Shops that harden gears, bearing rings and sleeves find the bores out of round and off size afterwards. They need a CNC internal grinding machine that finishes those bores, straight or tapered, in one chucking. One operator loads it and watches the cut. It runs two shifts a day in coolant, oil mist and abrasive grit.

The maker is a small machine-tool works planning 60 machines a year. At that number it can't pay for press tools or moulds, and wants few kinds of drive to buy and stock. The aim for works cost is EUR 80,000.

The machine must take the customer's plain-back 200 mm chucks (register 160, three M10 on a 176 circle) and number 6 Morse taper mandrels. The shop supplies 200 V three-phase at 50 Hz, fused at 32 A, compressed air, and coolant at 20 l/min and 1 bar.

| Need | Target or limit |
|---|---|
| Bores, with the wheel first supplied | 40 to 150 mm, up to 60 mm deep |
| Tapers, angle to the axis | 12 degrees one way, 4 the other |
| Roundness | 3 µm or better |
| Work and chuck together | 40 kg |
| Grinding force across the bore | 250 N |
| Wheel speed | at least 8,500 rpm |
| Work speed | 120 to 750 rpm, adjustable |
| Stroke speed along the bore | at least 12 m/min |
| Free gap from chuck jaws to wheel for loading | at least 300 mm |
| Loading opening | at least 700 mm wide, shut off until both spindles stand still |
| Floor space, complete | 2,600 x 2,250 mm |
| Mass | 3,200 kg, the crane's limit |

# The design

**What the bore asks of the machine**

The wheel has to enter the work, stroke, feed sideways by microns and withdraw far enough for loading. Three cases size the machine: 250 N across a slender wheel carrier, 40 kg hanging from the work spindle, and a heavy wheelhead reversing at 12 m/min or more.

**Fitting a long stroke into 2.6 m**

1. *The wheel strokes and the work stays put.* The wheelhead rides on a table with 500 mm of travel. This takes the wheel 400 mm clear of the jaws, or about 100 mm past their front face.

2. *The table runs under the workhead.* A cast bridge carries the workhead across the ways, and the 1,700 mm table passes through its tunnel. If the table had to stop short of the workhead, it would lose 570 mm at full stroke. The machine would then grow from about 2,330 to 2,900 mm, or the table would lose over a third of its guided length.

3. *The bed is one ribbed iron box.* It is 2,000 mm long and 675 high, with 20 mm walls and 15 mm ribs. Its hollow cells save mass for the crane. A vee way guides the table and a flat way supports it; weight holds it down.

**Stroking all shift**

4. *An oil cylinder drives the table.* A ball screw would also be fast enough, but short strokes would wear the same few turns all day, and it would need a third servo. The cylinder's pump also swings the dresser and oils the ways.

5. *Bore 40, rods 20.* The working area is π/4 x (40² - 20²) = 942 mm². At 20 bar it gives 1,880 N, and 250 mm/s takes 14.1 l/min from a 20 l/min pump. A 50 mm bore would take the pump's whole output at only 200 mm/s. A rod on each side makes both directions alike.

6. *A handwheel for setting up.* It moves the table 33 mm a turn through gears and a rack. Oil pressure pushes its shaft 16 mm out of mesh under power.

**Feeding by microns**

7. *One feed drive serves both cross movements.* A 400 W servo, a 5:1 worm and a 20 x 5 ball screw move the wheelhead's cross slide and, likewise, the work slide. One motor turn is 1 mm of feed, so 1 µm is 0.36 degrees at the motor. Coupled directly, it would be a fifth of that. The worm doesn't lock itself, but both slides are level and the servos hold them.

8. *170 mm of cross travel.* A 150 mm bore and a 32 mm wheel need (150 - 32)/2 = 59 mm off centre; the slide has 115 on that side. The other side reaches the dresser's diamond at 29 mm.

**Two spindles on ordinary motors**

9. *The wheel spindle is belt-driven.* A built-in motor would bring cost, and heat close to the bore. A standard two-pole motor at 2,860 rpm drives pulleys of 175 and 50 mm. Allowing for the 2 mm belt, 2,860 x 177/52 gives about 9,700 rpm. Two pairs of 35 mm angular-contact bearings sit in a sleeve that slides out whole, so spindles can be exchanged.

10. *A thick quill.* It stands 61 mm from its root to the wheel's middle. A 12 mm shank would bend about 0.09 mm at 250 N, so it has 20 mm, which still leaves the 32 mm wheel 6 mm to wear all round. The root sees 250 x 61/785 = 19 MPa and the 8 mm pin inside the wheel 250 x 14/50 = 70 MPa, harmless even if a notch trebles them: 42CrMo4, quenched and tempered, bears about 400 in reversed bending. Shank and pin together bend 250/(3 x 210,000) x ((61³ - 14³)/7,854 + 14³/201) = 0.017 mm; spindle and bearings add to that. Roughing may use the force; finishing must feed lightly and spark out.

11. *The work spindle runs on 80 and 70 mm bearings.* A front pair with a 20 mm spacer takes the chuck's overhang, and a roller bearing at the rear lets the spindle grow with heat. An inverter and a 71:170 V-belt drive give 100 to 850 rpm.

**Setting a taper**

12. *The whole workhead swivels on a 20 mm pin.* Two opposed M10 x 1 screws push it. A dial gauge bears on the plate 195 mm from the pivot, so 0.01 mm on the dial is 3 µm of radius over a bore 60 mm deep.

**Keeping grit in and hands out**

13. *A sliding door over a fixed hood.* It needs no swing room in front and leaves about 790 mm open. Its lock opens only once a monitor finds both spindles at rest. The windows are 6 mm polycarbonate, clamped against rubber, without holes.

14. *The oil unit stands apart behind the bed,* which keeps the tank's heat and the pump's shake out of the castings.

**How sixty a year are made**

- Bed, table, bridge, slides and workhead: GJL-300, cast from foam patterns. These need no core boxes, so hollow cells cost little tooling. Ways and dovetails are milled, then scraped.
- Tray brackets and station carrier: sand castings with 1 to 1.5 degrees of draft, and stock on the faces to be milled.
- Spindles: turned, case-hardened 20MnCr5, with ground seats and relief grooves beside them.
- Guards, cabinets and tank: laser-cut and folded sheet. Deep boxes are two troughs welded together, so every bend can be reached without press tools.
- Blocks, rails and plates: milled from bar or cut from plate.
- Bought: motors, servos, ball screws, worm sets, bearings, chuck, valves, pump, drag chain, switches and electronics.

**Order of assembly**

1. Set the bed on its blocks; fit hand drive and cylinder.
2. Lower the table on and join it to the rods.
3. Build saddle, cross slide, wheel spindle and motor on the table; add the drag chain.
4. Lower the bridge over the table, bolt it, then ream and dowel it.
5. Fit tray, work slide, workhead, chuck and belts, then the dresser.
6. Mount cabinets, console and feed station.
7. Fit the splash wall, drop the door onto its bar, then slide the hood in.
8. Add pendant and power unit; close the boxes and hang the cabinet doors last.

**Check against the brief**

- Bores: met. The 32 mm wheel enters a 40 mm bore, and there are 75 mm from its front face to the quill's collar, for 60 mm of bore. Smaller or deeper bores need exchange spindles.
- Tapers: met, 15 and 5 degrees.
- Roundness: to be tested.
- Work and chuck: met. With 40 kg and 250 N at the jaws' front face, the front pair carries (392 + 250) x 592/348 = 1,090 N; one such bearing bears about 40,000.
- Grinding force: met for strength; the bending of quill and spindle limits finishing.
- Wheel speed: met, about 9,700 rpm before belt slip.
- Work speed: met, 100 to 850 rpm.
- Stroke speed: met, 15 m/min.
- Loading gap: met, 400 mm.
- Opening and lock: missed. The front is wide enough, about 790 mm, and locked, but the enclosure's ends stay open beside workhead and wheelhead. Two guards have still to be worked out, and the model has neither: a fixed one at the wheelhead's end, clear of table and drag chain, which run out up to 45 mm past the bed, and one at the workhead's end that follows the head's 250 mm of travel and 20 degrees of swivel. No machine may be released until both are fitted and a test of the reach from there is passed.
- Floor space: met as drawn, about 2,355 x 2,020 mm with the head swivelled; the two missing guards must fit into the 245 mm left in length.
- Mass: met, 2,790 kg before those guards, which have 410 in hand.
- Supply: estimated at 24 A, to be tested. Coolant flow at 1 bar through the 10 mm hose, and the oil mist's use of air, have still to be worked out.
- Two shifts in grit: not shown. Felt wipers and labyrinths are drawn; their wear needs an endurance test.
- Chucks and mandrels: met by the back plate and the Morse 6 socket.
- Works cost: not costed; parts and hours must be priced before release. Standard motors on belts, one feed drive used twice, and castings and sheet without dies serve it.

Weak spots I accept, except the tight gaps, which stay open:

- Way oil is lost into the coolant.
- With the work slide fully back and the head swivelled about 12 degrees, the chuck guard passes the dresser's post by only about 2 mm, and by less than 1 mm if the slide runs on to its buffer. Castings and folded sheet vary by more, so the guard must be trimmed or the post moved.
- At full swivel with the slide far back, the guard's coolant nozzle must be bent aside.
- On its front buffer, the cross slide's worm box clears the tray's sill by only 1 mm, and the plug in its front clears the hood's rib by as little. The front stop and its limit dog must be set to act sooner; bores need only 59 of the 115 mm.
- Drawing off the wheel belt's guard means cutting two cable ties and, once the wheelhead's end is closed, first taking off the guard there.

design.py (build123d, millimetres) builds the pieces and their assembly, and ends with product, the parts list, where each made piece names the folder of its shop programs. Its other words: bodies: what moves as one, the first standing still; joins: how the copies of a body hold; joints: a tree, each at 0 in the pose drawn; stops: copies that meet at the end of a range; couples: gears, screws, belts and cables; followers: pushed along until they touch; springs: their two ends; cables: drawn only; order: each copy with the way it comes from, and how far; show: about six seconds of the product at work; beside: lies by the product; yearly: how many are made in a year; spec: the ratings, loads, sizes and flows of such a product; drives: what moves each axis; tools: tool points with their payload; harnesses: wires and cables with their ends, holds and runs, cut to length; fills: oil, gas, sand, potting or vacuum in a vessel, not drawn; tolerances: datums, sizes and fits that matter, by piece. Part 1 of 15:

FILE: design.py
"""CNC internal grinding machine: bores 6 to 200 with change spindles and pulleys, table travel 500, cross travel 170.

x runs along the bed from its left end, y back from its front face, z up from the floor. Castings and sheet work that occur
once are drawn about this datum; turned, repeated and standard pieces have their own origin, with their axis along z.
"""
import math
from functools import cache
from itertools import combinations
from typing import NamedTuple

from build123d import *


X, Y, Z = Vector(1, 0, 0), Vector(0, 1, 0), Vector(0, 0, 1)
HERE, CUT = Location(), Mode.SUBTRACT


class Span(NamedTuple):
    """The room that a piece or feature takes."""
    x0: float
    x1: float
    y0: float
    y1: float
    z0: float
    z1: float
    xc = property(lambda s: (s.x0 + s.x1) / 2)
    yc = property(lambda s: (s.y0 + s.y1) / 2)
    zc = property(lambda s: (s.z0 + s.z1) / 2)
    but = lambda s, **sizes: s._replace(**sizes)


def facing(at, way, x=None):
    """The place at a point with z along way."""
    return Plane(at, x_dir=x or (Y if abs(Vector(way).X) > 0.9 else X), z_dir=way).location


def grid(xs, ys, zs):
    return [(x, y, z) for x in xs for y in ys for z in zs]


def ring(place, d, count, z=0, start=0):
    """Points on a bolt circle about a place's z axis."""
    return [tuple((place * Rot(0, 0, start + 360 * k / count) * Pos(d / 2, 0, z)).position) for k in range(count)]


def behind(places, depth):
    return [place * Pos(0, 0, -depth) for place in places]


def far_side(screws, depth):
    """The places of a fastening's nuts, which face the other way."""
    return [place * Rot(180, 0, 0) for place in behind(screws.places, depth)]


def pair(place, z, bearing):
    """Two bearings side by side, from z."""
    return [place * Pos(0, 0, z + k * bearing[2]) for k in range(2)]


CAP, BUTTON, HEX, GRUB = "ISO4762", "ISO7380", "ISO4017", "ISO4026"
SCREW_NAMES = {CAP: "Cap screw", BUTTON: "Button screw", HEX: "Bolt", GRUB: "Set screw"}
SCREW_PLACES = {}  # by kind, diameter and length
LOCKED = [(GRUB, 5, 8), (GRUB, 6, 8), (GRUB, 6, 12), (CAP, 8, 20), (CAP, 10, 25), (CAP, 10, 65), (HEX, 8, 25), (HEX, 10, 20)]  # the sizes on hubs, chuck and motors
screw_name = lambda kind, d, length: f"{SCREW_NAMES[kind]} M{d}x{length}" + ", thread lock" * ((kind, d, length) in LOCKED)


class Screws:
    """The screws of one fastening: where their heads bear, and the way they face."""

    def __init__(self, kind, d, length, way, points):
        self.d, self.length, self.way = d, length, Vector(way)
        self.places = [facing(p, way) for p in points]
        alike = SCREW_PLACES.setdefault((kind, d, length), [])
        self.copies = [f"{screw_name(kind, d, length)}-{len(alike) + k + 1}" for k in range(len(points))]
        alike += self.places


# ---------------------------------------------------------------- main sizes
T, FILM, FLOAT = 2, 0.04, 0.3  # sheet; oil film on the ways; end play of a rear bearing
AXIS_Y, AXIS_Z = 170, 1160  # work and wheel spindles
ON_AXIS = facing((0, AXIS_Y, AXIS_Z), X)  # pieces on this axis count z as the machine's x
along = lambda x: ON_AXIS * Pos(0, 0, x)
G18, G14, G38 = PIPE_THREADS = (9.73, 0.907), (13.16, 1.337), (16.66, 1.337)  # ISO 228: diameter, pitch
G14_DEPTH, G38_DEPTH = 13, 15
OIL_WAY, GALLERY, BRANCH, EYE, CORE_R = 4.2, 5.1, 8.5, (16, 33), 10  # drillings for oil; thread and depth for eye bolts; fillet of cored rooms
DOWEL, PULLING_THREAD = (12, 40), (6, 12)  # a dowel's place is its inner end
FELT, FELT_SUNK, OIL_GROOVE = (32, 8, 6), 5.7, (5, 1.5)  # wipers and their pockets; grooves in the ways: width, depth
CLINCH, CLINCH_SHANK, STUD = {5: (6.4, 8.7, 2), 6: (8.7, 11, 4)}, 0.9, (6, 25)  # clinch nuts: shank, body, height; clinch studs
DRAFT, SAND_STOCK = 1, 4  # of sand castings
NUT_M8 = 6.8  # its height
TOOTHED_WASHER, RING_T = (6.4, 11, 0.7), 0.8  # under each earth screw and nut lie a toothed washer and a ring terminal
on_lugs = lambda points: behind(points, -TOOTHED_WASHER[2] - RING_T)
GLAND_HOLE, CABLE_HOLE, LARGE_CABLE_HOLE, LARGE_PORT, BOSS = 20.5, 30, 50, (27, 2), (40, 12, 34)  # a welded boss: diameter, height, spigot
TABLE_RANGE, CROSS_RANGE, SLIDE_RANGE, SWIVEL_RANGE = (-380, 120), (-115, 55), (-5, 245), (-5, 15)

# ---------------------------------------------------------------- bed
BED = Span(0, 2000, 0, 530, 100, 775)
SHELF = Span(BED.x0, BED.x1, BED.y1, 680, BED.z0, 490)
PIER = Span(BED.x0, 790, BED.y1, SHELF.y1, SHELF.z1, BED.z1)
BED_WALL, BED_RIB, BED_RIBS, BED_ROOF, BED_DECK = 20, 15, (440, 780, 1260, 1640), 664, 749  # the last two are undersides
PLINTH_TOP, PLINTH_INSET = 136, 6
GUTTER = Span(830, 1985, 535, 610, 440, SHELF.z1)
RUNNEL = Span(395, 1085, 454, 500, BED.z1 - 32, BED.z1 + CORE_R)  # it takes the coolant from the table's spout to the gutter
RUNNEL_MOUTH = RUNNEL.but(x0=850, x1=950, y1=BED.y1 + CORE_R)
DRIP_POCKETS = [Span(1700, BED.x1 - 18, y, y + 24, BED.z1 - 8, BED.z1 + CORE_R) for y in (96, 497)]  # beside the ways' right ends
SUMP = Span(1185, 1245, GUTTER.y0, SHELF.y1 - BED_WALL, 270, SHELF.z1 - BED_WALL)  # its depth drives 20 l/min through the gutter's outlet
CHANNEL, CHANNEL_DAM = Span(252, 1978, 215, 380, 686, 800), 718  # the cylinder lies in it
END_RECESS, END_RECESS_X = [(88, 775), (160, 728), (415, 728), (485, 775)], 230
WAY_X, WAY_TOP, VEE_Y, VEE_HALF, VEE_RIB, FLAT_WAY = (240, 1880), 790, 170, 22, (135, 205), (390, 450)
VEE_FOOT = WAY_TOP - VEE_HALF + 3
VEE = [(VEE_Y - VEE_HALF, WAY_TOP), (VEE_Y - 3, VEE_FOOT), (VEE_Y - 3, VEE_FOOT - 5), (VEE_Y + 3, VEE_FOOT - 5), (VEE_Y + 3, VEE_FOOT), (VEE_Y + VEE_HALF, WAY_TOP)]
WAY_OIL_Y = (VEE_Y - VEE_HALF / 2, VEE_Y + VEE_HALF / 2, sum(FLAT_WAY) / 2)
WAY_PORTS = [facing((x, y, BED_DECK - 12), -Z) for x, y in zip((930, 970, 930), WAY_OIL_Y)]
DISTRIBUTOR = Span(900, 1010, SHELF.y1, SHELF.y1 + 25, 280, 305)  # on the bed's back
DISTRIBUTOR_WAY, RELEASE_WAY = (DISTRIBUTOR.xc, 380), (240, 542)  # the oil pipes enter the bed here
HAND_HOLE_COVER = Span(970, 1220, BED.y1, BED.y1 + T, 505, 665)  # behind it lie the unions of the ways and the release cylinder
HAND_HOLE_SCREWS = Screws(BUTTON, 6, 12, Y, grid((HAND_HOLE_COVER.x0 + 12, HAND_HOLE_COVER.x1 - 12), [HAND_HOLE_COVER.y1], (HAND_HOLE_COVER.z0 + 12, HAND_HOLE_COVER.z1 - 12)))
DISTRIBUTOR_SCREWS = Screws(CAP, 5, 35, Y, grid((DISTRIBUTOR.x0 + 18, DISTRIBUTOR.x1 - 18), [DISTRIBUTOR.y1], [DISTRIBUTOR.zc]))
CHANNEL_DRAIN, GUTTER_DRAIN = facing((BED_RIBS[2], BED.y1, CHANNEL.z0 + 11), Y), facing((SUMP.xc, SHELF.y1, SUMP.z0 + 24), Y)
COOLANT_WAY, DRAIN_HOSE, DRAIN_HOLE = (1330, 54), (38, 46), 60  # the tray's hose, bore and outside, passes through the bed with its clips on
COOLANT_OUTLET, OUTLET_FLANGE = facing((COOLANT_WAY[0], SHELF.y1, 200), Y), (88, 5)  # two spigots, welded back to back, draw out with the hose's end
DRAIN_BORE, DRAIN_TAIL_L, DRAIN_BEAD = 32, 45, (39.5, 6)  # the tails for that hose; a bead at the end keeps the clip on
OUTLET_SPIGOTS = [COOLANT_OUTLET * Pos(0, 0, OUTLET_FLANGE[1]) * Rot(turn, 0, 0) for turn in (0, 180)]
OUTLET_SCREWS = Screws(CAP, 5, 20, Y, ring(OUTLET_SPIGOTS[0], 76, 2, OUTLET_FLANGE[1]))
BED_EARTH = facing((1520, SHELF.y1, 400), Y, Z)
EARTH_SCREW = Screws(BUTTON, 6, 12, Y, [p.position for p in on_lugs([BED_EARTH])])
BED_EYES = [Pos(x, y, BED.z1) for x, y in ((500, 55), (500, 560), (1560, 55), (1560, 485))]
POCKET_X, POCKET_W, POCKET_DEPTH, POCKET_Z = (145, 1000, 1855), 98, 80, (138, 238)
LEVEL_POCKETS = [Span(x - POCKET_W / 2, x + POCKET_W / 2, y, y + POCKET_DEPTH, *POCKET_Z) for x in POCKET_X for y in (BED.y0, SHELF.y1 - POCKET_DEPTH)]
LEVEL_Y = (42, SHELF.y1 - 42)
LEVELLING_SCREWS = Screws(HEX, 20, 70, Z, grid(POCKET_X, LEVEL_Y, [160]))  # they bear once the blocks are taken away
LEVELLING_NUTS = [Pos(p) for p in grid(POCKET_X, LEVEL_Y, [POCKET_Z[0]])]
FLOOR_BLOCK = (88, 100, BED.z0)
FLOOR_BLOCKS = [Pos(x, y, 0) for x, y in ((52, 56), (1958, 56), (52, 624), (2010, 560))]
FILLER = (1965, 645, SHELF.z1)
APRON, APRON_SEAMS = Span(BED.x0, BED.x1, -3, BED.y0, 520, 770), (670, 1335)
APRON_SCREWS = Screws(BUTTON, 6, 12, -Y, grid((11, 659, 681, 1324, 1346, 1989), [APRON.y0], [531]) + grid((11, 659, 681, 1165, 1680, 1989), [APRON.y0], [759]))
END_COVER, NAME_PLATE = Span(BED.x1, BED.x1 + T, 155, 445, 330, 600), Span(BED.x1, BED.x1 + 1, 197, 386, 648, 703)
END_COVER_SCREWS = Screws(BUTTON, 6, 12, X, grid([END_COVER.x1], (167, 433), (342, 588)))
NAME_PLATE_SCREWS = Screws(BUTTON, 3, 8, X, grid([NAME_PLATE.x1], (NAME_PLATE.y0 + 5, NAME_PLATE.y1 - 5), (NAME_PLATE.z0 + 5, NAME_PLATE.z1 - 5)))
WIPER, WIPER_TONGUE = Span(WAY_X[1] + 2, BED.x1 + T, 125, 445, 720, BED.z1 + T), (203, 392)
WIPER_SCREWS = Screws(BUTTON, 5, 10, Z, grid([1987], (135, 435), [WIPER.z1]))
WAY_VALVE = Span(40, 110, SHELF.y1, SHELF.y1 + 60, 520, 590)  # takes the way oil off the pressure line
WAY_VALVE_SCREWS = Screws(CAP, 6, 65, Y, [(49, WAY_VALVE.y1 - 7, 529), (101, WAY_VALVE.y1 - 7, 581)])
RELEASE_VALVE = Span(150, 195, SHELF.y1, SHELF.y1 + 28, 520, 565)  # it vents the hand drive's release cylinder for hand feed
RELEASE_VALVE_SCREWS = Screws(CAP, 5, 35, Y, grid((RELEASE_VALVE.x0 + 7, RELEASE_VALVE.x1 - 7), [RELEASE_VALVE.y1 - 5], [RELEASE_VALVE.z0 + 9]))
GAUGE_PLATE = Span(118, 283, -3, BED.y0, 378, 455)
GAUGE_AT, THROTTLE_AT = facing((142, GAUGE_PLATE.y0, 404), -Y), facing((238, GAUGE_PLATE.y0, 416), -Y)
GAUGE_PLATE_SCREWS = Screws(BUTTON, 5, 10, -Y, [(125, GAUGE_PLATE.y0, 448), *grid([276], [GAUGE_PLATE.y0], (385, 448)), (185, GAUGE_PLATE.y0, 385)])

# ---------------------------------------------------------------- table, cylinder and hand drive
TABLE, TABLE_SKIRT, TABLE_WAY_END = Span(200, 1900, 110, 470, 796, AXIS_Z - 300), 780, 1755
TABLE_PAD = TABLE.but(x0=1130, z0=TABLE.z1, z1=878)
TABLE_LEDGE = TABLE_PAD.but(x1=1655, y0=TABLE.y1, y1=515, z0=838)
TROUGH = Span(345, TABLE_PAD.x0, 136, 454, TABLE.z1 - 28, TABLE_PAD.z1 + CORE_R)  # it catches the coolant under the work
TROUGH_SPOUT = TROUGH.but(x0=780, x1=960, y0=TROUGH.y1 - 2 * CORE_R, y1=TABLE.y1 + CORE_R)
SPOUT_HOOD, SPOUT_FLANGE = Span(TROUGH_SPOUT.x0, TROUGH_SPOUT.x1, TABLE.y1, TABLE.y1 + 22, TABLE_SKIRT, TABLE.z1), 24  # it turns the stream down into the runnel
SPOUT_SCREWS = Screws(BUTTON, 5, 10, Y, grid((SPOUT_HOOD.x0 - 15, SPOUT_HOOD.x1 + 15), [TABLE.y1 + T], [SPOUT_HOOD.zc]))
TABLE_CHAMFERS = [([(y, TABLE_PAD.z1 - T), (y + way * T, TABLE_PAD.z1), (y, TABLE_PAD.z1)], x) for y, x, way in ((TABLE.y0, TABLE_PAD.x0, 1), (TABLE.y1, TABLE_LEDGE.x1, -1))]
TABLE_SLOT, TABLE_SLOT_Y = (14, 24, 14, 23), (225, 483)  # T-slot 14: throat, head room, lip, depth
VEE_SPREAD, VEE_TIP = VEE_HALF + TABLE.z0 - WAY_TOP - 1.5 * FILM, 5
TABLE_VEE = [(VEE_Y + u, TABLE.z0 - VEE_SPREAD + abs(u)) for u in (-VEE_SPREAD, -VEE_TIP, VEE_TIP, VEE_SPREAD)]
TABLE_FLAT = Span(TABLE.x0, TABLE_WAY_END, FLAT_WAY[0] + 5, FLAT_WAY[1] - 5, WAY_TOP + FILM, TABLE.z0)
TABLE_GROOVES = [Span(640, 1690, y - OIL_GROOVE[0] / 2, y + OIL_GROOVE[0] / 2, VEE_FOOT, z) for y, z in zip(WAY_OIL_Y, (783, 783, WAY_TOP + OIL_GROOVE[1]))]
VEE_WIPER = Span(1735, 1735 + FELT[2], VEE_Y - VEE_SPREAD - 1, VEE_Y + VEE_SPREAD + 1, VEE_FOOT, TABLE.z0 - 3)  # its slot
TABLE_WIPERS = [facing((x, TABLE_FLAT.yc + v, TABLE_FLAT.z0), -Z, Y) for x, v in ((1720, -7), (1738, 7))]
TABLE_EYES = [Pos(x, y, z) for x, z in ((640, TROUGH.z0), (1780, TABLE_PAD.z1)) for y in (170, 420)]
READ_HEAD = Span(1242, 1282, TABLE.y1 + 2, TABLE.y1 + 22, BED.z1, 797)
SCALE_SPARE = 15  # tape beyond the head at each end of the stroke
SCALE = Span(READ_HEAD.x0 - TABLE_RANGE[1] - SCALE_SPARE, READ_HEAD.x1 - TABLE_RANGE[0] + SCALE_SPARE, TABLE.y1, TABLE.y1 + 1.5, 785, 795)
READ_HEAD_SCREWS = Screws(CAP, 5, 35, Z, grid((READ_HEAD.x0 + 8, READ_HEAD.x1 - 8), [READ_HEAD.yc], [READ_HEAD.z1]))
TABLE_END = Span(TABLE.x1, TABLE.x1 + 6, TABLE.y0, TABLE.y1, TABLE.z0, TABLE_PAD.z1)
TABLE_END_SCREWS = Screws(CAP, 10, 25, X, grid([TABLE_END.x1], (148, 432), [832]))
TABLE_COVER = Span(1690, TABLE_END.x1, TABLE.y0 - T - 0.6, TABLE.y1 + T, 850, TABLE_PAD.z1 + T)
TABLE_COVER_SCREWS = Screws(BUTTON, 5, 10, Y, grid((1715, 1875), [TABLE_COVER.y1], [862]))
RAM_Y, RAM_Z, BORE, ROD, TUBE_D, TUBE_END_D, PISTON_L, PISTON_X = 305, 757, 40, 20, 52, 50, 70, 950  # cylinder 40/20
TUBE_X = (PISTON_X + TABLE_RANGE[0] - PISTON_L / 2, PISTON_X + TABLE_RANGE[1] + PISTON_L / 2)
CUSHION = (29.85, 12)  # a nose on each side of the piston enters the head's bore and throttles the last of the stroke: diameter, length
ROD_D, ROD_THREAD, ROD_IN, ROD_L, ROD_END, ROD_BLOCK_T, ROD_FLATS = ROD - 0.05, 16, 22, 588, 45, 25, (17, 558, 578)
HEAD, HEAD_FOOT, HEAD_LEAD = Span(-45, 45, -67, 31, -18, 40), 690, 1.2  # about the tube's end, with z outward
GLAND_D, GLAND_FLANGE, GLAND_Z, LIP_SEAL = 30, 54, (20, 50), (ROD, 26, 4)
ON_RAM = lambda x, way=X: facing((x, RAM_Y, RAM_Z), way, Y * way.X)
HEADS = [ON_RAM(TUBE_X[0], -X), ON_RAM(TUBE_X[1])]
PISTON_END = PISTON_L / 2 + CUSHION[1]
RODS = [ON_RAM(PISTON_X - PISTON_END, -X), ON_RAM(PISTON_X + PISTON_END)]
ROD_BLOCKS = [place * Pos(0, 0, ROD_L) for place in RODS]
ROD_NUTS = [place * Pos(0, 0, ROD_BLOCK_T) for place in ROD_BLOCKS]
PISTON_SEAL, ROD_SEAL, TUBE_SEAL, GLAND_SEAL = (34, 3.5), (ROD, 2.5), (46, 2.5), (26, 2.5)  # O-rings: bore, cord
PISTON_SEAL_Z, ROD_SEAL_Z, TUBE_SEAL_Z, GLAND_SEAL_Z = (-20, 20), 38, -8, 27
PORT_X, PORT_Z = (TUBE_X[0] - HEAD.zc, TUBE_X[1] + HEAD.zc), 722
HEAD_PORTS = [facing((x, RAM_Y + HEAD.x1, PORT_Z), Y) for x in PORT_X]
BLEED_PLUGS = [Pos(x, RAM_Y, RAM_Z + HEAD.y1) for x in PORT_X]
HEAD_PADS = [Span(x - 34, x + 34, RAM_Y - 50, RAM_Y + 50, CHANNEL.z0, HEAD_FOOT) for x in PORT_X]
HEAD_SCREWS = Screws(CAP, 8, 85, Z, grid([x + u for x in PORT_X for u in (-18, 18)], (RAM_Y - 35, RAM_Y + 35), [RAM_Z + HEAD.y1 - 28]))
HEAD_DOWELS = [Pos(x, RAM_Y - 33, HEAD_FOOT - 15) for x in PORT_X]  # they take the cylinder's thrust
GLAND_SCREWS = [Screws(CAP, 5, 20, Plane(head).z_dir, ring(head, 42, 4, GLAND_Z[1], 45)) for head in HEADS]
ROD_BLOCK_SCREWS = Screws(CAP, 10, 65, Z, grid([(p * Pos(0, 0, ROD_BLOCK_T / 2)).position.X for p in ROD_BLOCKS], (RAM_Y - 15, RAM_Y + 15), [TABLE.z1 - 16]))
HAND_X, HAND_Z = 1083, 718
HAND_MODULE, HAND_TEETH, LAY_TEETH, RACK_MODULE, PINION_TEETH, BACKLASH = 1.5, 18, 62, 2, 18, 0.15
LAY_X, PINION_R = HAND_X - HAND_MODULE * (HAND_TEETH + LAY_TEETH) / 2, RACK_MODULE * PINION_TEETH / 2
ON_HAND, ON_LAY = facing((HAND_X, 0, HAND_Z), -Y), facing((LAY_X, 0, HAND_Z), -Y)  # z counts forward from the bed's face
SHAFT_BORE, SHAFT_D, BUSH_D, BUSH_L = 20, 19.95, 26, 22
RACK, RACK_GAPS = Span(875, 1441, 220, 240, HAND_Z + PINION_R - RACK_MODULE, 760), range(-23, 67)  # counted from the one over the pinion
RACK_RIB = RACK.but(y1=RACK.y1 + 16, z0=742, z1=TABLE.z0)
RACK_SCREWS = Screws(CAP, 6, 25, -Y, grid(range(903, 1420, 170), [RACK.y0 + 7], [750]))
LAY_Z, LAY_GEAR_Z, PINION_HUB_Z, LAY_SCREW_Z = (-256, 36), (6, 18), -217.2, (28, -248)
# Oil under pressure pushes the hand shaft out of mesh, and a spring brings it back
HAND_PINION_Z, RELEASE, PLUNGER, PLUNGER_SEAL, PLUNGER_SEAL_Z, RELEASE_FLANGE, RELEASE_END = (4, 19), 16, (20, -50), (17, 1.8), -44, (46, 3.5), -66
HAND_JOURNAL, GUIDE_Z, GUIDE_ROOM, PLUNGER_RECESS = (12, -27), -20, 5.2, (14, 2)  # the guide screw runs in the journal's groove and in the cylinder's slot
GUIDE_SCREW, GUIDE_SLOT = Screws(GRUB, 5, 8, Z, [(HAND_X, -GUIDE_Z, HAND_Z + 12.2)]), Span(-GUIDE_ROOM / 2, GUIDE_ROOM / 2, 9, 14, GUIDE_Z - 3, GUIDE_Z + RELEASE + 3)
PLUNGER_MOUTH = HAND_JOURNAL[0] + 1  # a lead-in for the journal
THRUST_WASHER, RETURN_SPRING = (21, 37, 3), {"wire": 2, "outer": 28, "active_coils": 5, "free_length": 62, "fitted_length": 42}
RETURN_SPRING_AT, RELEASE_PORT = ON_HAND * Pos(0, 0, HAND_PINION_Z[1] + THRUST_WASHER[2]), ON_HAND * facing((0, 0, RELEASE_END), -Z)
HAND_CASE, HAND_ROOM_Z, HAND_BOSS_Z, HAND_END_Z = Span(955, 1150, -60, BED.y0, 660, 776), HAND_PINION_Z[1] + THRUST_WASHER[2] + RELEASE, 86, 126
HAND_CASE_SCREWS = Screws(CAP, 6, 65, -Y, grid((966, 1138), [HAND_CASE.y0 + 7], (672, 742)))
OIL_SCREW_AT, OIL_SCREW = Pos(1056, -14, HAND_CASE.z1), (8, 12, 50)  # a wing screw shuts the oil hole over the gears: thread, length, span
LAY_BUSHES, HAND_BUSH = [ON_LAY * Pos(0, 0, -BUSH_L), ON_LAY * Pos(0, 0, PINION_HUB_Z + 0.2)], ON_HAND * Pos(0, 0, HAND_BOSS_Z - BUSH_L)
# Keys drive gear and pinion, and a set screw on each key holds its hub; they are pushed in from the shaft's ends
LAY_SEAT, GEAR_HUB_Z, HUB_KEY = 17, 0.2, Span(-2.5, 2.5, 5.5, 10.5, 0, 25)
LAY_KEYS = [ON_LAY * Pos(0, 0, z) for z in (LAY_Z[1] - HUB_KEY.z1 - 3, LAY_Z[0] + 3)]
LAY_KEY_SEATS = HUB_KEY.but(z0=LAY_Z[1] - HUB_KEY.z1 - 3, z1=LAY_Z[1] + 5), HUB_KEY.but(z0=LAY_Z[0] - 5, z1=LAY_Z[0] + HUB_KEY.z1 + 3)
LAY_SET_SCREWS = Screws(GRUB, 5, 8, Z, [(LAY_X, -z, HAND_Z + HUB_KEY.y1 + 8) for z in LAY_SCREW_Z])
HANDWHEEL_D, HANDWHEEL_Y, HANDWHEEL_FLAT = 205, (-88, -148), 97
HANDWHEEL_SET_SCREW = Screws(GRUB, 6, 8, Z, [(HAND_X, -HANDWHEEL_FLAT, HAND_Z + 9 + 8)])
CRANK_AT = Rot(0, 0, -100) * Pos(90, 0, -HANDWHEEL_Y[1])
DOG_RAIL, DOG, DOG_PITCH = Span(767, 1047, TABLE.y0 - 14, TABLE.y0, 818, 845), Span(990, 1045, TABLE.y0 - 32, TABLE.y0 - 14, 795, 848), 29
DOG_HOLES = [facing((1032 - k * DOG_PITCH, DOG_RAIL.y0, DOG_RAIL.zc), -Y) for k in range(9)]
DOG_RAIL_SCREWS = Screws(CAP, 6, 25, -Y, [p.position + Vector(DOG_PITCH / 2, 7, 0) for p in DOG_HOLES[2::3]])
DOG_SCREWS = Screws(CAP, 8, 30, -Y, grid([p.position.X for p in DOG_HOLES[:2]], [DOG.y0], [DOG_RAIL.zc]))
DOG_TIP = 964
DOG_STOP_SCREW = Screws(CAP, 8, 45, -X, [(DOG_TIP + 8, DOG.yc, 805)])
DOG_STOP_NUT = facing((DOG.x0, *tuple(DOG_STOP_SCREW.places[0].position)[1:]), -X)
TABLE_STOP = Span(545, DOG_TIP + TABLE_RANGE[0], 62, 104, BED.z1, 812)
TABLE_STOP_SCREWS = Screws(CAP, 8, 45, Z, grid([TABLE_STOP.xc], (72, 94), [TABLE_STOP.z1 - 8]))

# ---------------------------------------------------------------- feed drive, alike on both slides; z from the ball screw's shoulder
SCREW_D, SCREW_L, LEAD, JOURNAL, WHEEL_SEAT = 20, 350, 5, 17, 14
PLATE_Z, WHEEL_AT, WORM_CENTRES, WORM_RATIO, SERVO_REACH = (-8, 17), 57, 35, 5, 140
PLATE_T, WORM_WHEEL_Z, WHEEL_KEY, WORM_WHEEL_NUT = PLATE_Z[1] - PLATE_Z[0], (WHEEL_AT - 19, WHEEL_AT + 8), HUB_KEY.but(y0=4, y1=9, z0=39, z1=39 + HUB_KEY.z1), (12, 22, 4)
NUT_SEAT, NUT_HEIGHT, NUT_BLOCK = 36, 57, (64, 40)  # from the axis to the bracket's foot; its width and length
SERVO_SQUARE, SERVO_RECESS, SERVO_L, SERVO_KEY = 80, 70.05, 115, Span(-3, 3, 6, 12, 10, 33)
FEED_BEARING, FEED_NUT, NUT_FLANGE, COLLAR, RETAINER = (JOURNAL, 35, 10), (JOURNAL, 28, 8), 10, (SCREW_D, 34, 12), (60, 27)
WORM_BEARING, WORM_TAIL_BEARING, WORM_SEAL, WORM_Z = (30, 55, 13), (12, 24, 6), (30, 42, 7), (4, 14, 165)  # from the servo's flange: seal, bearing, tail bearing
# The worm's two angular-contact bearings are set against each other, between the box's shoulder and the servo's spigot; the seal holder is ground to length for 200 N of preload
WORM_TAIL_SEAT, WORM_TAIL_SHOULDER, SERVO_SPIGOT = WORM_TAIL_BEARING[1] - 0.01, 21, 3
WORM_COLLAR, WORM_SET_SCREW = (36, 39), facing((0, -17.5, 32), -Y)  # the collar's diameter and end; the screw stands opposite the key
worm_screw = lambda worm: Screws(GRUB, 5, 8, Plane(worm * WORM_SET_SCREW).z_dir, [(worm * WORM_SET_SCREW).position])
OVERRUN, STOP_BUFFER = 3, (SCREW_D, 34, 3)  # past each end of the working travel a limit switch trips, and then the nut meets a buffer
with_overrun = lambda travel: (travel[0] - OVERRUN, travel[1] + OVERRUN)
end_stops = lambda nut, travel, gap, width: [nut * Pos(0, 0, travel[0] - gap - NUT_BLOCK[1] - width), nut * Pos(0, 0, travel[1] + gap + NUT_FLANGE)]
DOVETAIL_LEAN, GIB_T, ROOT_RELIEF = 30, 12, (3, 2)
DOVETAIL = math.tan(math.radians(DOVETAIL_LEAN))


def gib_place(tail, side, y):
    """The middle of a gib's lower edge on a dovetail's flank: x along it, y up the flank, z away from it."""
    out = (X * side).rotate(Axis.Y, side * DOVETAIL_LEAN)
    return facing((tail[side > 0] + side * (FILM + DOVETAIL), sum(y) / 2, tail[2] + 1), out, Y * side)


# ---------------------------------------------------------------- bridge and work slide
BRIDGE, TUNNEL = Span(10, 390, -83, 757, BED.z1, 915), Span(0, 400, 88, 485, BED.z1, 878)
BRIDGE_POCKET_Y, BRIDGE_POCKET_Z = ((-23, 66), (560, 649)), (800, 872)
BRIDGE_POCKETS = [Span(x, x + 62, *y, *BRIDGE_POCKET_Z) for x in (BRIDGE.x0, BRIDGE.x1 - 62) for y in BRIDGE_POCKET_Y]
BRIDGE_BOLTS = Screws(HEX, 16, 50, Z, grid((BRIDGE.x0 + 28, BRIDGE.x1 - 28), (42, 595), [BRIDGE_POCKET_Z[0]]))
BRIDGE_TOES = [Span(BRIDGE.x1 - 20, BRIDGE.x1 + 28, y - 18, y + 18, BRIDGE.z0, BRIDGE_POCKET_Z[0] - 3) for y in (42, 620)]  # beside the bridge, where reamer, drift and puller come from above
BRIDGE_DOWELS = [Pos(BRIDGE.x1 + 14, toe.yc, toe.z1 - DOWEL[1]) for toe in BRIDGE_TOES]
BRIDGE_SPARE_HOLE = facing((BRIDGE.x0, 30, 787), -X)
BRIDGE_TAIL = (95, 305, BRIDGE.z1, 955)  # dovetail: root from, to; foot and top
SLIDE, SLIDE_RELIEF = Span(BRIDGE.x0, BRIDGE.x1, -174, 722, BRIDGE.z1 + FILM, 1025), (140, 260, 985)
SLIDE_GIB_Y, SLIDE_OIL_X, SLIDE_OIL_Y, GALLERY_Z = (-22, 562), (SLIDE.x0 + 30, SLIDE.x1 - 30), range(-6, 547, 92), 975
SLIDE_GIB_AT = gib_place(BRIDGE_TAIL, -1, SLIDE_GIB_Y)
SLIDE_GROOVES = [Span(x - OIL_GROOVE[0] / 2, x + OIL_GROOVE[0] / 2, -20, 560, BRIDGE.z1, BRIDGE.z1 + OIL_GROOVE[1]) for x in SLIDE_OIL_X]
SLIDE_NIPPLES = [facing((x, SLIDE.y1, z), Y) for x, z in ((SLIDE_OIL_X[0], GALLERY_Z), (SLIDE_OIL_X[1], GALLERY_Z), (SLIDE.xc, 1003))]  # ways and ball screw
SLIDE_EYES, BRIDGE_WIPERS = [Pos(235, -120, SLIDE.z1), Pos(165, 640, SLIDE.z1)], [Pos(p) for p in grid(SLIDE_OIL_X, (80, 705), [BRIDGE.z1])]
SLIDE_GIB_SCREWS = Screws(GRUB, 10, 80, -X, grid([-5], (24, 72, 420, 468), [938]))
SLIDE_PLUGS = Screws(GRUB, 8, 8, -X, grid([SLIDE.x0], SLIDE_OIL_Y, [942]))
SLIDE_SPARE_PLUG = Screws(GRUB, 8, 8, -X, [SLIDE_PLUGS.places[0].position - Y * 16])
SLIDE_GIB_NUTS = [facing((SLIDE.x0, p.position.Y, p.position.Z), -X) for p in SLIDE_GIB_SCREWS.places]
SLIDE_FEED = facing((BRIDGE.xc, BRIDGE.y1 - PLATE_Z[0], SLIDE_RELIEF[2] - NUT_HEIGHT), Y, -X)
SLIDE_NUT = SLIDE_FEED * Pos(0, 0, -284)
SCREW_CHANNEL = Span(BRIDGE.xc - 36, BRIDGE.xc + 36, BRIDGE.y0, BRIDGE.y1, SLIDE_FEED.position.Z - 30, BRIDGE_TAIL[3])
SLIDE_SERVO = facing((BRIDGE.xc + WORM_CENTRES, SLIDE_FEED.position.Y + WHEEL_AT, SLIDE_FEED.position.Z - SERVO_REACH), Z)
SLIDE_WORM = SLIDE_SERVO * Rot(0, 0, 90)
SLIDE_PLATE = Span(145, 255, BRIDGE.y1, BRIDGE.y1 + PLATE_T, 830, 978)
SLIDE_BOX = Span(150, 280, SLIDE_PLATE.y1, SLIDE_PLATE.y1 + SERVO_SQUARE, SLIDE_SERVO.position.Z, SLIDE_PLATE.z1)
SLIDE_PLATE_SCREWS = Screws(CAP, 8, 30, Y, grid((165, 235), [SLIDE_PLATE.y1 - 9], (845, 872)))
SLIDE_PLATE_DOWELS = [facing((x, BRIDGE.y1 - 16, z), Y) for x, z in ((184, 884), (216, 845))]
SLIDE_RETAINER_SCREWS = Screws(CAP, 5, 20, Y, ring(SLIDE_FEED, 47, 4, RETAINER[1], 45))
SLIDE_BOX_SCREWS = Screws(CAP, 6, 65, Y, [(x, SLIDE_BOX.y1 - 27, z) for x, z in ((161, 960), (161, 896), (210, 968), (200, 858))])
SLIDE_BOX_PLUGS = [Pos(188, SLIDE_SERVO.position.Y, SLIDE_BOX.z1), facing((SLIDE_BOX.x1, SLIDE_SERVO.position.Y, SLIDE_BOX.z0 + WORM_SET_SCREW.position.Z), X)]  # oil filler, and drain through which a key reaches the worm's set screw
SLIDE_SERVO_SCREWS, SLIDE_WORM_SCREW = Screws(CAP, 6, 25, -Z, ring(SLIDE_SERVO, 90, 4, -8, 45)), worm_screw(SLIDE_WORM)
SLIDE_NUT_SCREWS = Screws(CAP, 6, 25, Y, ring(SLIDE_NUT, 47, 4, 10, 45))
SLIDE_BRACKET_SCREWS = Screws(CAP, 8, 45, Z, grid((BRIDGE.xc - 20, BRIDGE.xc + 20), [SLIDE_NUT.position.Y - 20], [SLIDE.z1 - 10]))
SLIDE_COVER = Span(SLIDE.x0 - T, SLIDE.x1 + T, SLIDE.y1 - 30, 846, 918, SLIDE.z1 + T)
SLIDE_COVER_SCREWS = Screws(BUTTON, 5, 10, Z, grid((50, 200, 350), [SLIDE.y1 - 15], [SLIDE_COVER.z1]))
BRIDGE_GLANDS = [facing((BRIDGE.x0, 706, z), -X) for z in (834, 869)]
SWITCH_HOLES, SWITCH_T, DOG_T = (-16, 16), 24, 12
SWITCH_OUTLETS, SWITCH_REACH = [facing((-25, v, 19), -X) for v in (0, -15)], 24  # a sealed inlet for each circuit, and the depth of its terminals
SWITCH_ROLLER, SWITCH_STROKE = (12, 33), 4  # the roller's diameter and place; the contact opens after 1 mm
DOG_CREST, DOG_RAMP, DOG_LEAD = (4, 22), 30, 6  # the crest's width and reach: it presses the roller in by 2; degrees; from the travel's end to a limit dog's middle
SLIDE_SWITCH = facing((BRIDGE.x0, 515, 886), -X, -Y)
SLIDE_SWITCH_SCREWS = Screws(CAP, 5, 35, -X, [(SLIDE_SWITCH * Pos(u, 8, SWITCH_T)).position for u in SWITCH_HOLES])
SLIDE_DOGS = [facing((SLIDE.x0, SLIDE_SWITCH.position.Y - end + way * DOG_LEAD, 945), -X, -Y) for end, way in zip(SLIDE_RANGE, (1, -1))]
SLIDE_DOG_SCREWS = Screws(CAP, 5, 20, -X, [(p * Pos(0, v, DOG_T - 5)).position for p in SLIDE_DOGS for v in (-8, 8)])

# ---------------------------------------------------------------- workhead
PIVOT = (230, AXIS_Y)
SWIVEL, SWIVEL_EAR = Span(10, 378, 45, 585, SLIDE.z1, 1049), Span(168, 258, -10, 50, SLIDE.z1, 1037)
SWIVEL_BOLT_AT = [(198, 14), (PIVOT[0] + 40, 556)]
SWIVEL_HORN = Span(-38, SWIVEL.x0, 500, 555, SWIVEL.z0, SWIVEL.z1)  # it carries the plate's rear edge on under the rear adjuster at full swivel
SWIVEL_STEP, SWIVEL_PIN = Span(PIVOT[0] - 92, SWIVEL.x1, 528, SWIVEL.y1, SWIVEL_EAR.z1, SWIVEL.z1), (20, 40)
SWIVEL_BOLTS = Screws(HEX, 12, 35, Z, [(x, y, SWIVEL_EAR.z1 + 2.5) for x, y in SWIVEL_BOLT_AT])
SWIVEL_WASHERS = [Pos(x, y, SWIVEL_EAR.z1) for x, y in SWIVEL_BOLT_AT]
SWIVEL_BLOCK, SWIVEL_LUG = Span(28, 124, -22, 20, SLIDE.z1, 1062), Span(85, 120, 12, SWIVEL.y0, 1071, 1121)
LUG_ANVIL, REAR_BLOCK = SWIVEL_LUG.but(x0=67, y0=SWIVEL.y0 - 8, z0=SLIDE.z1 + 3, z1=SWIVEL.z1 + 3), Span(60, 120, 648, 672, SLIDE.z1, SWIVEL_BLOCK.z1)
SWIVEL_BLOCK_SCREWS = Screws(CAP, 8, 45, Z, grid((62, 112), [8], [SWIVEL_BLOCK.z1 - 9]))
REAR_BLOCK_SCREWS = Screws(CAP, 8, 45, Z, grid((REAR_BLOCK.x0 + 12, REAR_BLOCK.x1 - 12), [REAR_BLOCK.yc], [REAR_BLOCK.z1 - 9]))
SWIVEL_LUG_SCREWS = Screws(CAP, 8, 45, -Y, grid([SWIVEL_LUG.xc], [SWIVEL_LUG.y0 + 9], (1084, 1108)))
# Two fine screws turn the unclamped head against each other, 0.012 degrees for 10 on the key; a screw's place is its tip, and its travel counts toward the head
ADJUSTER, ADJUSTER_PITCH, ADJUSTER_Z = (10, 100), 1, 1040
ADJUSTERS = {"front adjuster": (facing((84, LUG_ANVIL.y0, ADJUSTER_Z), -Y), (-15, 34.2)), "rear adjuster": (facing((REAR_BLOCK.xc, SWIVEL.y1, ADJUSTER_Z), Y), (-54, 10.6))}
DIAL_AT, DIAL_STEM, DIAL_PLUNGER, DIAL_TRAVEL = Pos(35, -56, 1045), 8, (4, 105), (-18, 62)  # it bears on the swivel plate's edge throughout the swivel: 0.01 mm are 0.003 degrees
SWIVEL_SCALE, SWIVEL_INDEX = Span(-42, 42, 188, 206, 0, 1), Pos(PIVOT[0], SWIVEL_EAR.y0 + 5, SWIVEL_EAR.z1)  # whole degrees, read at a dot on the ear
SWIVEL_SCALE_AT = Pos(*PIVOT, SLIDE.z1) * Rot(0, 0, 180 - sum(SWIVEL_RANGE) / 2)
SWIVEL_TICK = (8, 0.5)
SWIVEL_TICKS = [Rot(0, 0, 90 + angle - sum(SWIVEL_RANGE) / 2) * Pos(SWIVEL_SCALE.y0 + SWIVEL_TICK[0] / 2, 0, SWIVEL_SCALE.z1) for angle in range(SWIVEL_RANGE[0], SWIVEL_RANGE[1] + 1)]
DIAL_SCREW = Screws(GRUB, 5, 8, Z, [(DIAL_AT.position.X, SWIVEL_BLOCK.yc, DIAL_AT.position.Z + DIAL_STEM / 2 + 8)])
WORKHEAD = Span(SWIVEL.x0, 420, SWIVEL.y0, 2 * AXIS_Y - SWIVEL.y0, SWIVEL.z1, 1275)
WORKHEAD_SCREWS = Screws(CAP, 12, 45, -Z, grid((45, 355), (70, 270), [SWIVEL.z0 + 13]))
WORKHEAD_DOWELS = [facing((x, AXIS_Y, SWIVEL.z0 + 1 + DOWEL[1]), -Z) for x in (45, 355)]
WORK_FRONT, WORK_REAR = (80, 125, 22), (70, 110, 20)  # bearings: bore, outside, width
WORK_FRONT_X, WORK_GAP, WORK_REAR_X, WORK_CAP_X, GUARD_T = 346, 20, 20, 452, 3

WORK_GAP_X, WORK_FRONT_END, WORK_REAR_END = WORK_FRONT_X + WORK_FRONT[2], WORK_FRONT_X + 2 * WORK_FRONT[2] + WORK_GAP, WORK_REAR_X + WORK_REAR[2]
WORK_BEARINGS = [along(WORK_FRONT_X), along(WORK_GAP_X + WORK_GAP)]
WORK_NIPPLES = [facing((WORK_REAR_END + 4, WORKHEAD.y0, 1168), -Y), facing((WORK_GAP_X + WORK_GAP / 2, WORKHEAD.y1, AXIS_Z), Y)]
WORKHEAD_DRAIN = facing((320, WORKHEAD.y0, 1055), -Y)
WORK_FLANGE_X, BACK_PLATE_X, CHUCK_X, JAW_X, WORK_TAIL_X = 455, 470, (490, 565), 622, -108
WORK_REGISTER, WORK_BORE, MORSE_6, MORSE_6_TAPER, MORSE_6_L = 100, 50, 63.348, 0.05214, 190
CHUCK_D, JAW_W, JAW_R = 200, 30, (26, 104)
WORK_CAP_CIRCLE = 172
WORK_CAP_SCREWS = Screws(CAP, 8, 45, X, ring(ON_AXIS, WORK_CAP_CIRCLE, 6, WORK_CAP_X - 9, 30))
WORK_CAP_FORCING = [Pos(p) for p in ring(HERE, WORK_CAP_CIRCLE, 3, start=75)]  # tapped for forcing screws; the guard covers them
CHUCK_GUARD_SCREWS = Screws(BUTTON, 6, 12, X, ring(ON_AXIS, WORK_CAP_CIRCLE, 6, WORK_CAP_X + GUARD_T))
WORK_REAR_SCREWS = Screws(CAP, 6, 25, -X, ring(ON_AXIS, 128, 4, WORKHEAD.x0 - 12, 45))
BACK_PLATE_SCREWS = Screws(CAP, 10, 25, X, ring(ON_AXIS, 125, 6, BACK_PLATE_X + 12, 30))
FORCING_HOLES = [Pos(side * 62.5, 0, CHUCK_X[0] + 3.5) for side in (-1, 1)]  # two M8 push the back plate off its register
CHUCK_CIRCLE = 176
CHUCK_SCREWS = Screws(CAP, 10, 65, X, ring(ON_AXIS, CHUCK_CIRCLE, 3, CHUCK_X[1] - 26))  # from the front, between the jaws
WORK_NUT, WORK_TAIL_NUT, WORK_PULLEY_SEAT = (80, 105, 15), (65, 85, 12), 68
WORK_PULLEY_D, WORK_MOTOR_PULLEY_D, WORK_PULLEY_X, WORK_BELT_X = 170, 71, (-92, -32), (-55, -43)  # datum diameters for two belts
SPZ = (8.5, 2, 11)  # groove: datum width, its depth under the rim, whole depth
WORK_KEY = Span(-6, 6, WORK_PULLEY_SEAT / 2 - 4, WORK_PULLEY_SEAT / 2 + 4, WORK_PULLEY_X[0] + 8, WORK_PULLEY_X[1] - 8)
MOTOR_HEIGHT, MOTOR_FEET, MOTOR_SHAFT, MOTOR_REGISTER = 90, ((56, 181), 140), (24, 50), 130  # IEC 90L
WORK_MOTOR = facing((-15, 440, 1180), -X, -Y)
WORK_MOTOR_SCREWS = Screws(HEX, 8, 25, Z, [(WORK_MOTOR * Pos(u * MOTOR_FEET[1] / 2, 10 - MOTOR_HEIGHT, -w)).position for u in (-1, 1) for w in MOTOR_FEET[0]])
MOTOR_RAIL, RAIL_SLOT = Span(-20, 20, 330, 538, SWIVEL.z1, WORK_MOTOR.position.Z - MOTOR_HEIGHT), (10, 17, 9, 17)  # T-slot 10: the motor slides to tighten the belts
MOTOR_RAILS = [Pos(WORK_MOTOR.position.X + w, 0) for w in MOTOR_FEET[0]]
MOTOR_RAIL_SCREWS = Screws(CAP, 8, 30, -Z, grid([p.position.X for p in MOTOR_RAILS], (355, 500), [SWIVEL.z0 + 9]))
T_NUTS = [Pos(p.position.X, p.position.Y, MOTOR_RAIL.z1 - RAIL_SLOT[2]) for p in WORK_MOTOR_SCREWS.places]
MOTOR_HUB_L, SHAFT_WASHER = MOTOR_SHAFT[1] + 1, (9, 34, 3)
KEY_ROOM, MOTOR_KEYWAY = 0.3, (8, MOTOR_SHAFT[0] / 2 + 3.3)  # over a key; width, and reach from the axis
WORK_PULLEY_SCREW = Screws(CAP, 8, 20, -X, [(WORK_MOTOR * Pos(0, 0, MOTOR_HUB_L + SHAFT_WASHER[2])).position])
BELT_COVER = Span(-194, WORKHEAD.x0, WORKHEAD.y0, 545, 1052, 1277)
BELT_DOOR = BELT_COVER.but(x0=-265, x1=BELT_COVER.x0)
BELT_COVER_SCREWS = Screws(BUTTON, 6, 12, -X, [(WORKHEAD.x0 - T, y, z) for y, z in ((59, 1100), (59, 1220), (150, 1263), (260, 1263))])
MOTOR_WINDOW = (162, 20)  # in the cover's back: its width, and the motor's travel
SHUTTER = Span(BELT_COVER.x1 - T - 3, BELT_COVER.x1 - T, 335, 533, 1087, 1273)  # it closes that window and slides with the motor
SHUTTER_HOLE, SHUTTER_TAB = 158, SHUTTER.but(y0=300, y1=SHUTTER.yc, z0=1138, z1=1212)
SHUTTER_SCREWS = Screws(BUTTON, 5, 8, X, grid([BELT_COVER.x1], [324], (SHUTTER_TAB.z0 + 12, SHUTTER_TAB.z1 - 12)))
BELT_COVER_HALVES = [Pos(0, BELT_COVER.yc, BELT_COVER.zc) * Rot(turn, 0, 0) for turn in (0, 180)]
BELT_SWITCH = Span(BELT_COVER.x0 + 1, BELT_COVER.x0 + 25, 460, 510, BELT_COVER.z0 + T, BELT_COVER.z0 + 18)  # on the cover's floor; its magnet lies in the door
BELT_MAGNET, BELT_GLAND = BELT_SWITCH.but(x0=BELT_DOOR.x1 - 20, x1=BELT_DOOR.x1 - 2), facing((-105, BELT_COVER.y1, 1215), Y)
BELT_SWITCH_SCREWS, BELT_MAGNET_SCREWS = (Screws(BUTTON, 5, 10, -Z, grid([s.xc], (s.y0 + 8, s.y1 - 8), [BELT_COVER.z0])) for s in (BELT_SWITCH, BELT_MAGNET))
HINGE_OFF = 7  # from a weld-on hinge's axis to the wall
BELT_HINGES = [facing((BELT_COVER.x0, BELT_COVER.y0 - HINGE_OFF, z), Z, Y) for z in (1115, 1222)]
GUARD_TOP, SHROUD_R = 1362, 20
SHROUD = [(92, 1330), (92, GUARD_TOP), (285, GUARD_TOP), (285, 1290), (352, 1215), (352, 1040), (270, 976), (95, 976)]
GUARD_FRONT, GUARD_MOUTH_X = [(11, 1031, 120), (-32, 1123, 120), (0, 1215, 150), (78, 1295, 20)], 610
GUARD_WING = [(SHROUD[2][0] - GUARD_T, 1352), (400, 1352, 12), (410, 1270, 60), (410, 1010, 12), (SHROUD[4][0] - GUARD_T, 1010)]
GUARD_HANDLE_AT = Pos(492, AXIS_Y, GUARD_TOP)
GUARD_HANDLE_SCREW = Screws(BUTTON, 6, 12, -Z, [GUARD_HANDLE_AT.position - Z * GUARD_T])
NOZZLE_BLOCK = Span(560, 606, 232, 260, GUARD_TOP, GUARD_TOP + 28)
NOZZLE_INLET, NOZZLE_OUTLET = facing((NOZZLE_BLOCK.xc, NOZZLE_BLOCK.y1, NOZZLE_BLOCK.zc), Y), facing((NOZZLE_BLOCK.x1, NOZZLE_BLOCK.yc, NOZZLE_BLOCK.zc), X)
NOZZLE_BLOCK_SCREWS = Screws(BUTTON, 5, 10, -Z, grid([NOZZLE_BLOCK.x0 + 8], (NOZZLE_BLOCK.yc - 7, NOZZLE_BLOCK.yc + 7), [NOZZLE_BLOCK.z0 - GUARD_T]))
NOZZLE_LINK, NOZZLE_BENDS, GUARD_NOZZLE_BENDS, NOZZLE_TUBE = (17, 13), [14] * 4, [0] * 2 + [12] * 11 + [0] * 2, (7, 60)  # links and tube: diameter, length

# ---------------------------------------------------------------- wheelhead
SADDLE, SADDLE_TAIL = Span(1150, 1585, 190, 520, TABLE_PAD.z1, 955), (1215, 1515, 955, 1000)
SADDLE_BOLT_AT, T_BOLT_L = [(x, y) for x in (SADDLE.x0 + 16, SADDLE.x1 - 16) for y in TABLE_SLOT_Y], 55
SADDLE_POCKETS = [Span(x - 17 - (x < SADDLE.xc), x + 17 + (x > SADDLE.xc), y - 20, y + 20, 900, 941) for x, y in SADDLE_BOLT_AT]
T_BOLTS, SADDLE_WASHERS = ([Pos(x, y, z) for x, y in SADDLE_BOLT_AT] for z in (TABLE_PAD.z1 - TABLE_SLOT[2], SADDLE_POCKETS[0].z0))
TENON = Span(1195, 1540, TABLE_SLOT_Y[0] - TABLE_SLOT[0] / 2 + 0.02, TABLE_SLOT_Y[0] + TABLE_SLOT[0] / 2 - 0.02, SADDLE.z0 - 6, SADDLE.z0)
SADDLE_OIL_X, SADDLE_EYE = (SADDLE.x0 + 20, SADDLE.x1 - 20), Pos(SADDLE.xc + 20, SADDLE.yc, SADDLE_TAIL[3])
SADDLE_NIPPLES = [facing((x, 360, 922), way) for x, way in ((SADDLE.x0, -X), (SADDLE.x1, X))]
SADDLE_GROOVES = [Span(x - OIL_GROOVE[0] / 2, x + OIL_GROOVE[0] / 2, 225, 450, SADDLE.z1 - OIL_GROOVE[1], SADDLE.z1 + 1) for x in SADDLE_OIL_X]
SADDLE_WIPERS = [Pos(p) for p in grid(SADDLE_OIL_X, (205, 470), [SADDLE.z1])]
CROSS, CROSS_NOSE = Span(SADDLE.x0, SADDLE.x1, 118, 598, SADDLE.z1 + FILM, 1075), Span(1045, SADDLE.x0, 118, 262, 1000, 1075)
CROSS_FEED = facing((1290, CROSS.y0 + PLATE_Z[0], 1022), -Y, -X)
CROSS_RELIEF = (CROSS_FEED.position.X - 38, CROSS_FEED.position.X + 38, 1050)
CROSS_NUT, CROSS_EYE = CROSS_FEED * Pos(0, 0, -158), Pos(1365, CROSS.yc, CROSS.z1)
SADDLE_CHANNEL = Span(CROSS_FEED.position.X - 36, CROSS_FEED.position.X + 36, SADDLE.y0, SADDLE.y1, CROSS_FEED.position.Z - NUT_HEIGHT, SADDLE_TAIL[3])
CROSS_GIB_Y = (130, 596)
CROSS_GIB_AT = gib_place(SADDLE_TAIL, 1, CROSS_GIB_Y)
CROSS_GIB_SCREWS = Screws(GRUB, 10, 65, X, grid([1600], (186, 222, 586), [980]))
CROSS_GIB_NUTS = [facing((CROSS.x1, p.position.Y, p.position.Z), X) for p in CROSS_GIB_SCREWS.places]
SUNK_GIB_SCREWS = Screws(GRUB, 8, 35, X, grid([1570], (268, 355, 430, 505), [980]))  # behind switch and junction box, each locked by a second screw
GIB_LOCK_SCREWS = Screws(GRUB, 8, 8, X, [p.position + X * 8 for p in SUNK_GIB_SCREWS.places])
CROSS_NIPPLES = [facing((CROSS.x1, y, 1048), X) for y in (132, 151, 170, 215)]
# Each nipple has a gallery along the slide: the first over the ball screw, the second to the fixed flank, the others through the gib
SCREW_GALLERY_Z, SCREW_DRIPS, RELIEF_STEP = 1062, (240, 310, 380), (180, 1040)  # the galleries cross the relief in front, where its roof is lower
FLANK_FEEDS, FLANK_FEED_Z, CROSS_GROOVE_Y = [(1182, 392), (1560, 380), (1570, 452)], 982, (312, 458)  # these stay over the saddle throughout the travel
CROSS_GALLERIES = [(CROSS_FEED.position.X, SCREW_GALLERY_Z), *((x, CROSS_NIPPLES[0].position.Z) for x, _ in FLANK_FEEDS)]
GALLERY_PLUGS, RISER_PLUG, FLANK_PLUG, GIB_PLUGS = CROSS_PLUGS = (
    Screws(GRUB, 6, 8, Y, [(x, CROSS.y1, z) for x, z in CROSS_GALLERIES]), Screws(GRUB, 6, 8, Z, [(CROSS_FEED.position.X, CROSS_NIPPLES[0].position.Y, CROSS.z1 - 1)]),
    Screws(GRUB, 8, 8, -X, [(CROSS.x0, FLANK_FEEDS[0][1], FLANK_FEED_Z)]), Screws(GRUB, 8, 8, X, [(CROSS.x1, y, FLANK_FEED_Z) for _, y in FLANK_FEEDS[1:]]))
CROSS_PLATE = Span(CROSS.x0, CROSS.x1, CROSS.y0 - PLATE_T, CROSS.y0, 950, CROSS.z1)
CROSS_SERVO = facing((CROSS_FEED.position.X - SERVO_REACH, CROSS_FEED.position.Y - WHEEL_AT, CROSS_FEED.position.Z - WORM_CENTRES), X)
CROSS_WORM = CROSS_SERVO * Rot(0, 0, -90)
FEED_BOX = Span(CROSS_SERVO.position.X, 1565, CROSS_PLATE.y0 - SERVO_SQUARE, CROSS_PLATE.y0, 945, 1070)
FEED_PLUGS = [Pos(1260, 40, FEED_BOX.z1), facing((1400, FEED_BOX.y0 + 40, FEED_BOX.z0), -Z)]
FEED_END_PLUG = facing((CROSS_FEED.position.X, FEED_BOX.y0, CROSS_FEED.position.Z), -Y)
FEED_KEY_PLUG = facing((FEED_BOX.x0 + WORM_SET_SCREW.position.Z, FEED_BOX.y0, CROSS_SERVO.position.Z), -Y)  # a key reaches the worm's set screw here
CROSS_PLATE_SCREWS = Screws(CAP, 8, 30, -Y, grid((1180, 1370, 1555), [CROSS_PLATE.y0 + 11], [1035]))
CROSS_PLATE_DOWELS = [facing((x, CROSS.y0 + 16, 1020), -Y) for x in (1205, 1530)]
CROSS_RETAINER_SCREWS = Screws(CAP, 5, 20, -Y, ring(CROSS_FEED, 47, 4, RETAINER[1], 45))
FEED_BOX_SCREWS = Screws(CAP, 8, 85, -Y, grid((1215, 1548), [FEED_BOX.y0 + 9], [1056]) + grid((1345, 1548), [FEED_BOX.y0 + 9], [959]))
CROSS_SERVO_SCREWS, CROSS_WORM_SCREW = Screws(CAP, 6, 25, -X, ring(CROSS_SERVO, 90, 4, -8, 45)), worm_screw(CROSS_WORM)
CROSS_NUT_SCREWS = Screws(CAP, 6, 25, -Y, ring(CROSS_NUT, 47, 4, 10, 45))
CROSS_BRACKET_SCREWS = Screws(CAP, 8, 45, -Z, grid((CROSS_FEED.position.X - 20, CROSS_FEED.position.X + 20), [CROSS_NUT.position.Y + 20], [CROSS_FEED.position.Z - NUT_HEIGHT - 30]))
HOLDER, SLEEVE_D = Span(CROSS_NOSE.x0, 1300, 105, 254, CROSS.z1, 1242), 100
HOLDER_SCREWS = Screws(CAP, 12, 45, -Z, grid((1090, 1228), (135, 215), [CROSS.z1 - 25]))
HOLDER_DOWELS = [facing((x, 175, CROSS.z1 + DOWEL[1] / 2), -Z) for x in (1070, 1170)]
HOLDER_SEAT, HOLDER_SLIT, MIST_PORT = 75, 6, Pos(1262, AXIS_Y, HOLDER.z1)
# A locked set screw stands out of the sleeve and runs in the holder's slit: a spindle goes home only with its mist hole under the port
SLEEVE_GUIDE = Screws(GRUB, 5, 8, Y, [(HOLDER.x0 + 25, AXIS_Y + SLEEVE_D / 2 + 3, AXIS_Z)])
HOLDER_CLAMP_SCREWS = Screws(CAP, 12, 45, Z, grid((1100, 1245), [238], [AXIS_Z + 20]))
WHEEL_BEARING, WHEEL_FRONT_X, WHEEL_REAR_X = (35, 62, 14), 1034, 1305
WHEEL_BEARINGS = pair(ON_AXIS, WHEEL_FRONT_X, WHEEL_BEARING) + pair(ON_AXIS, WHEEL_REAR_X, WHEEL_BEARING)
WHEEL_FRONT_END, WHEEL_REAR_END = (x + 2 * WHEEL_BEARING[2] for x in (WHEEL_FRONT_X, WHEEL_REAR_X))
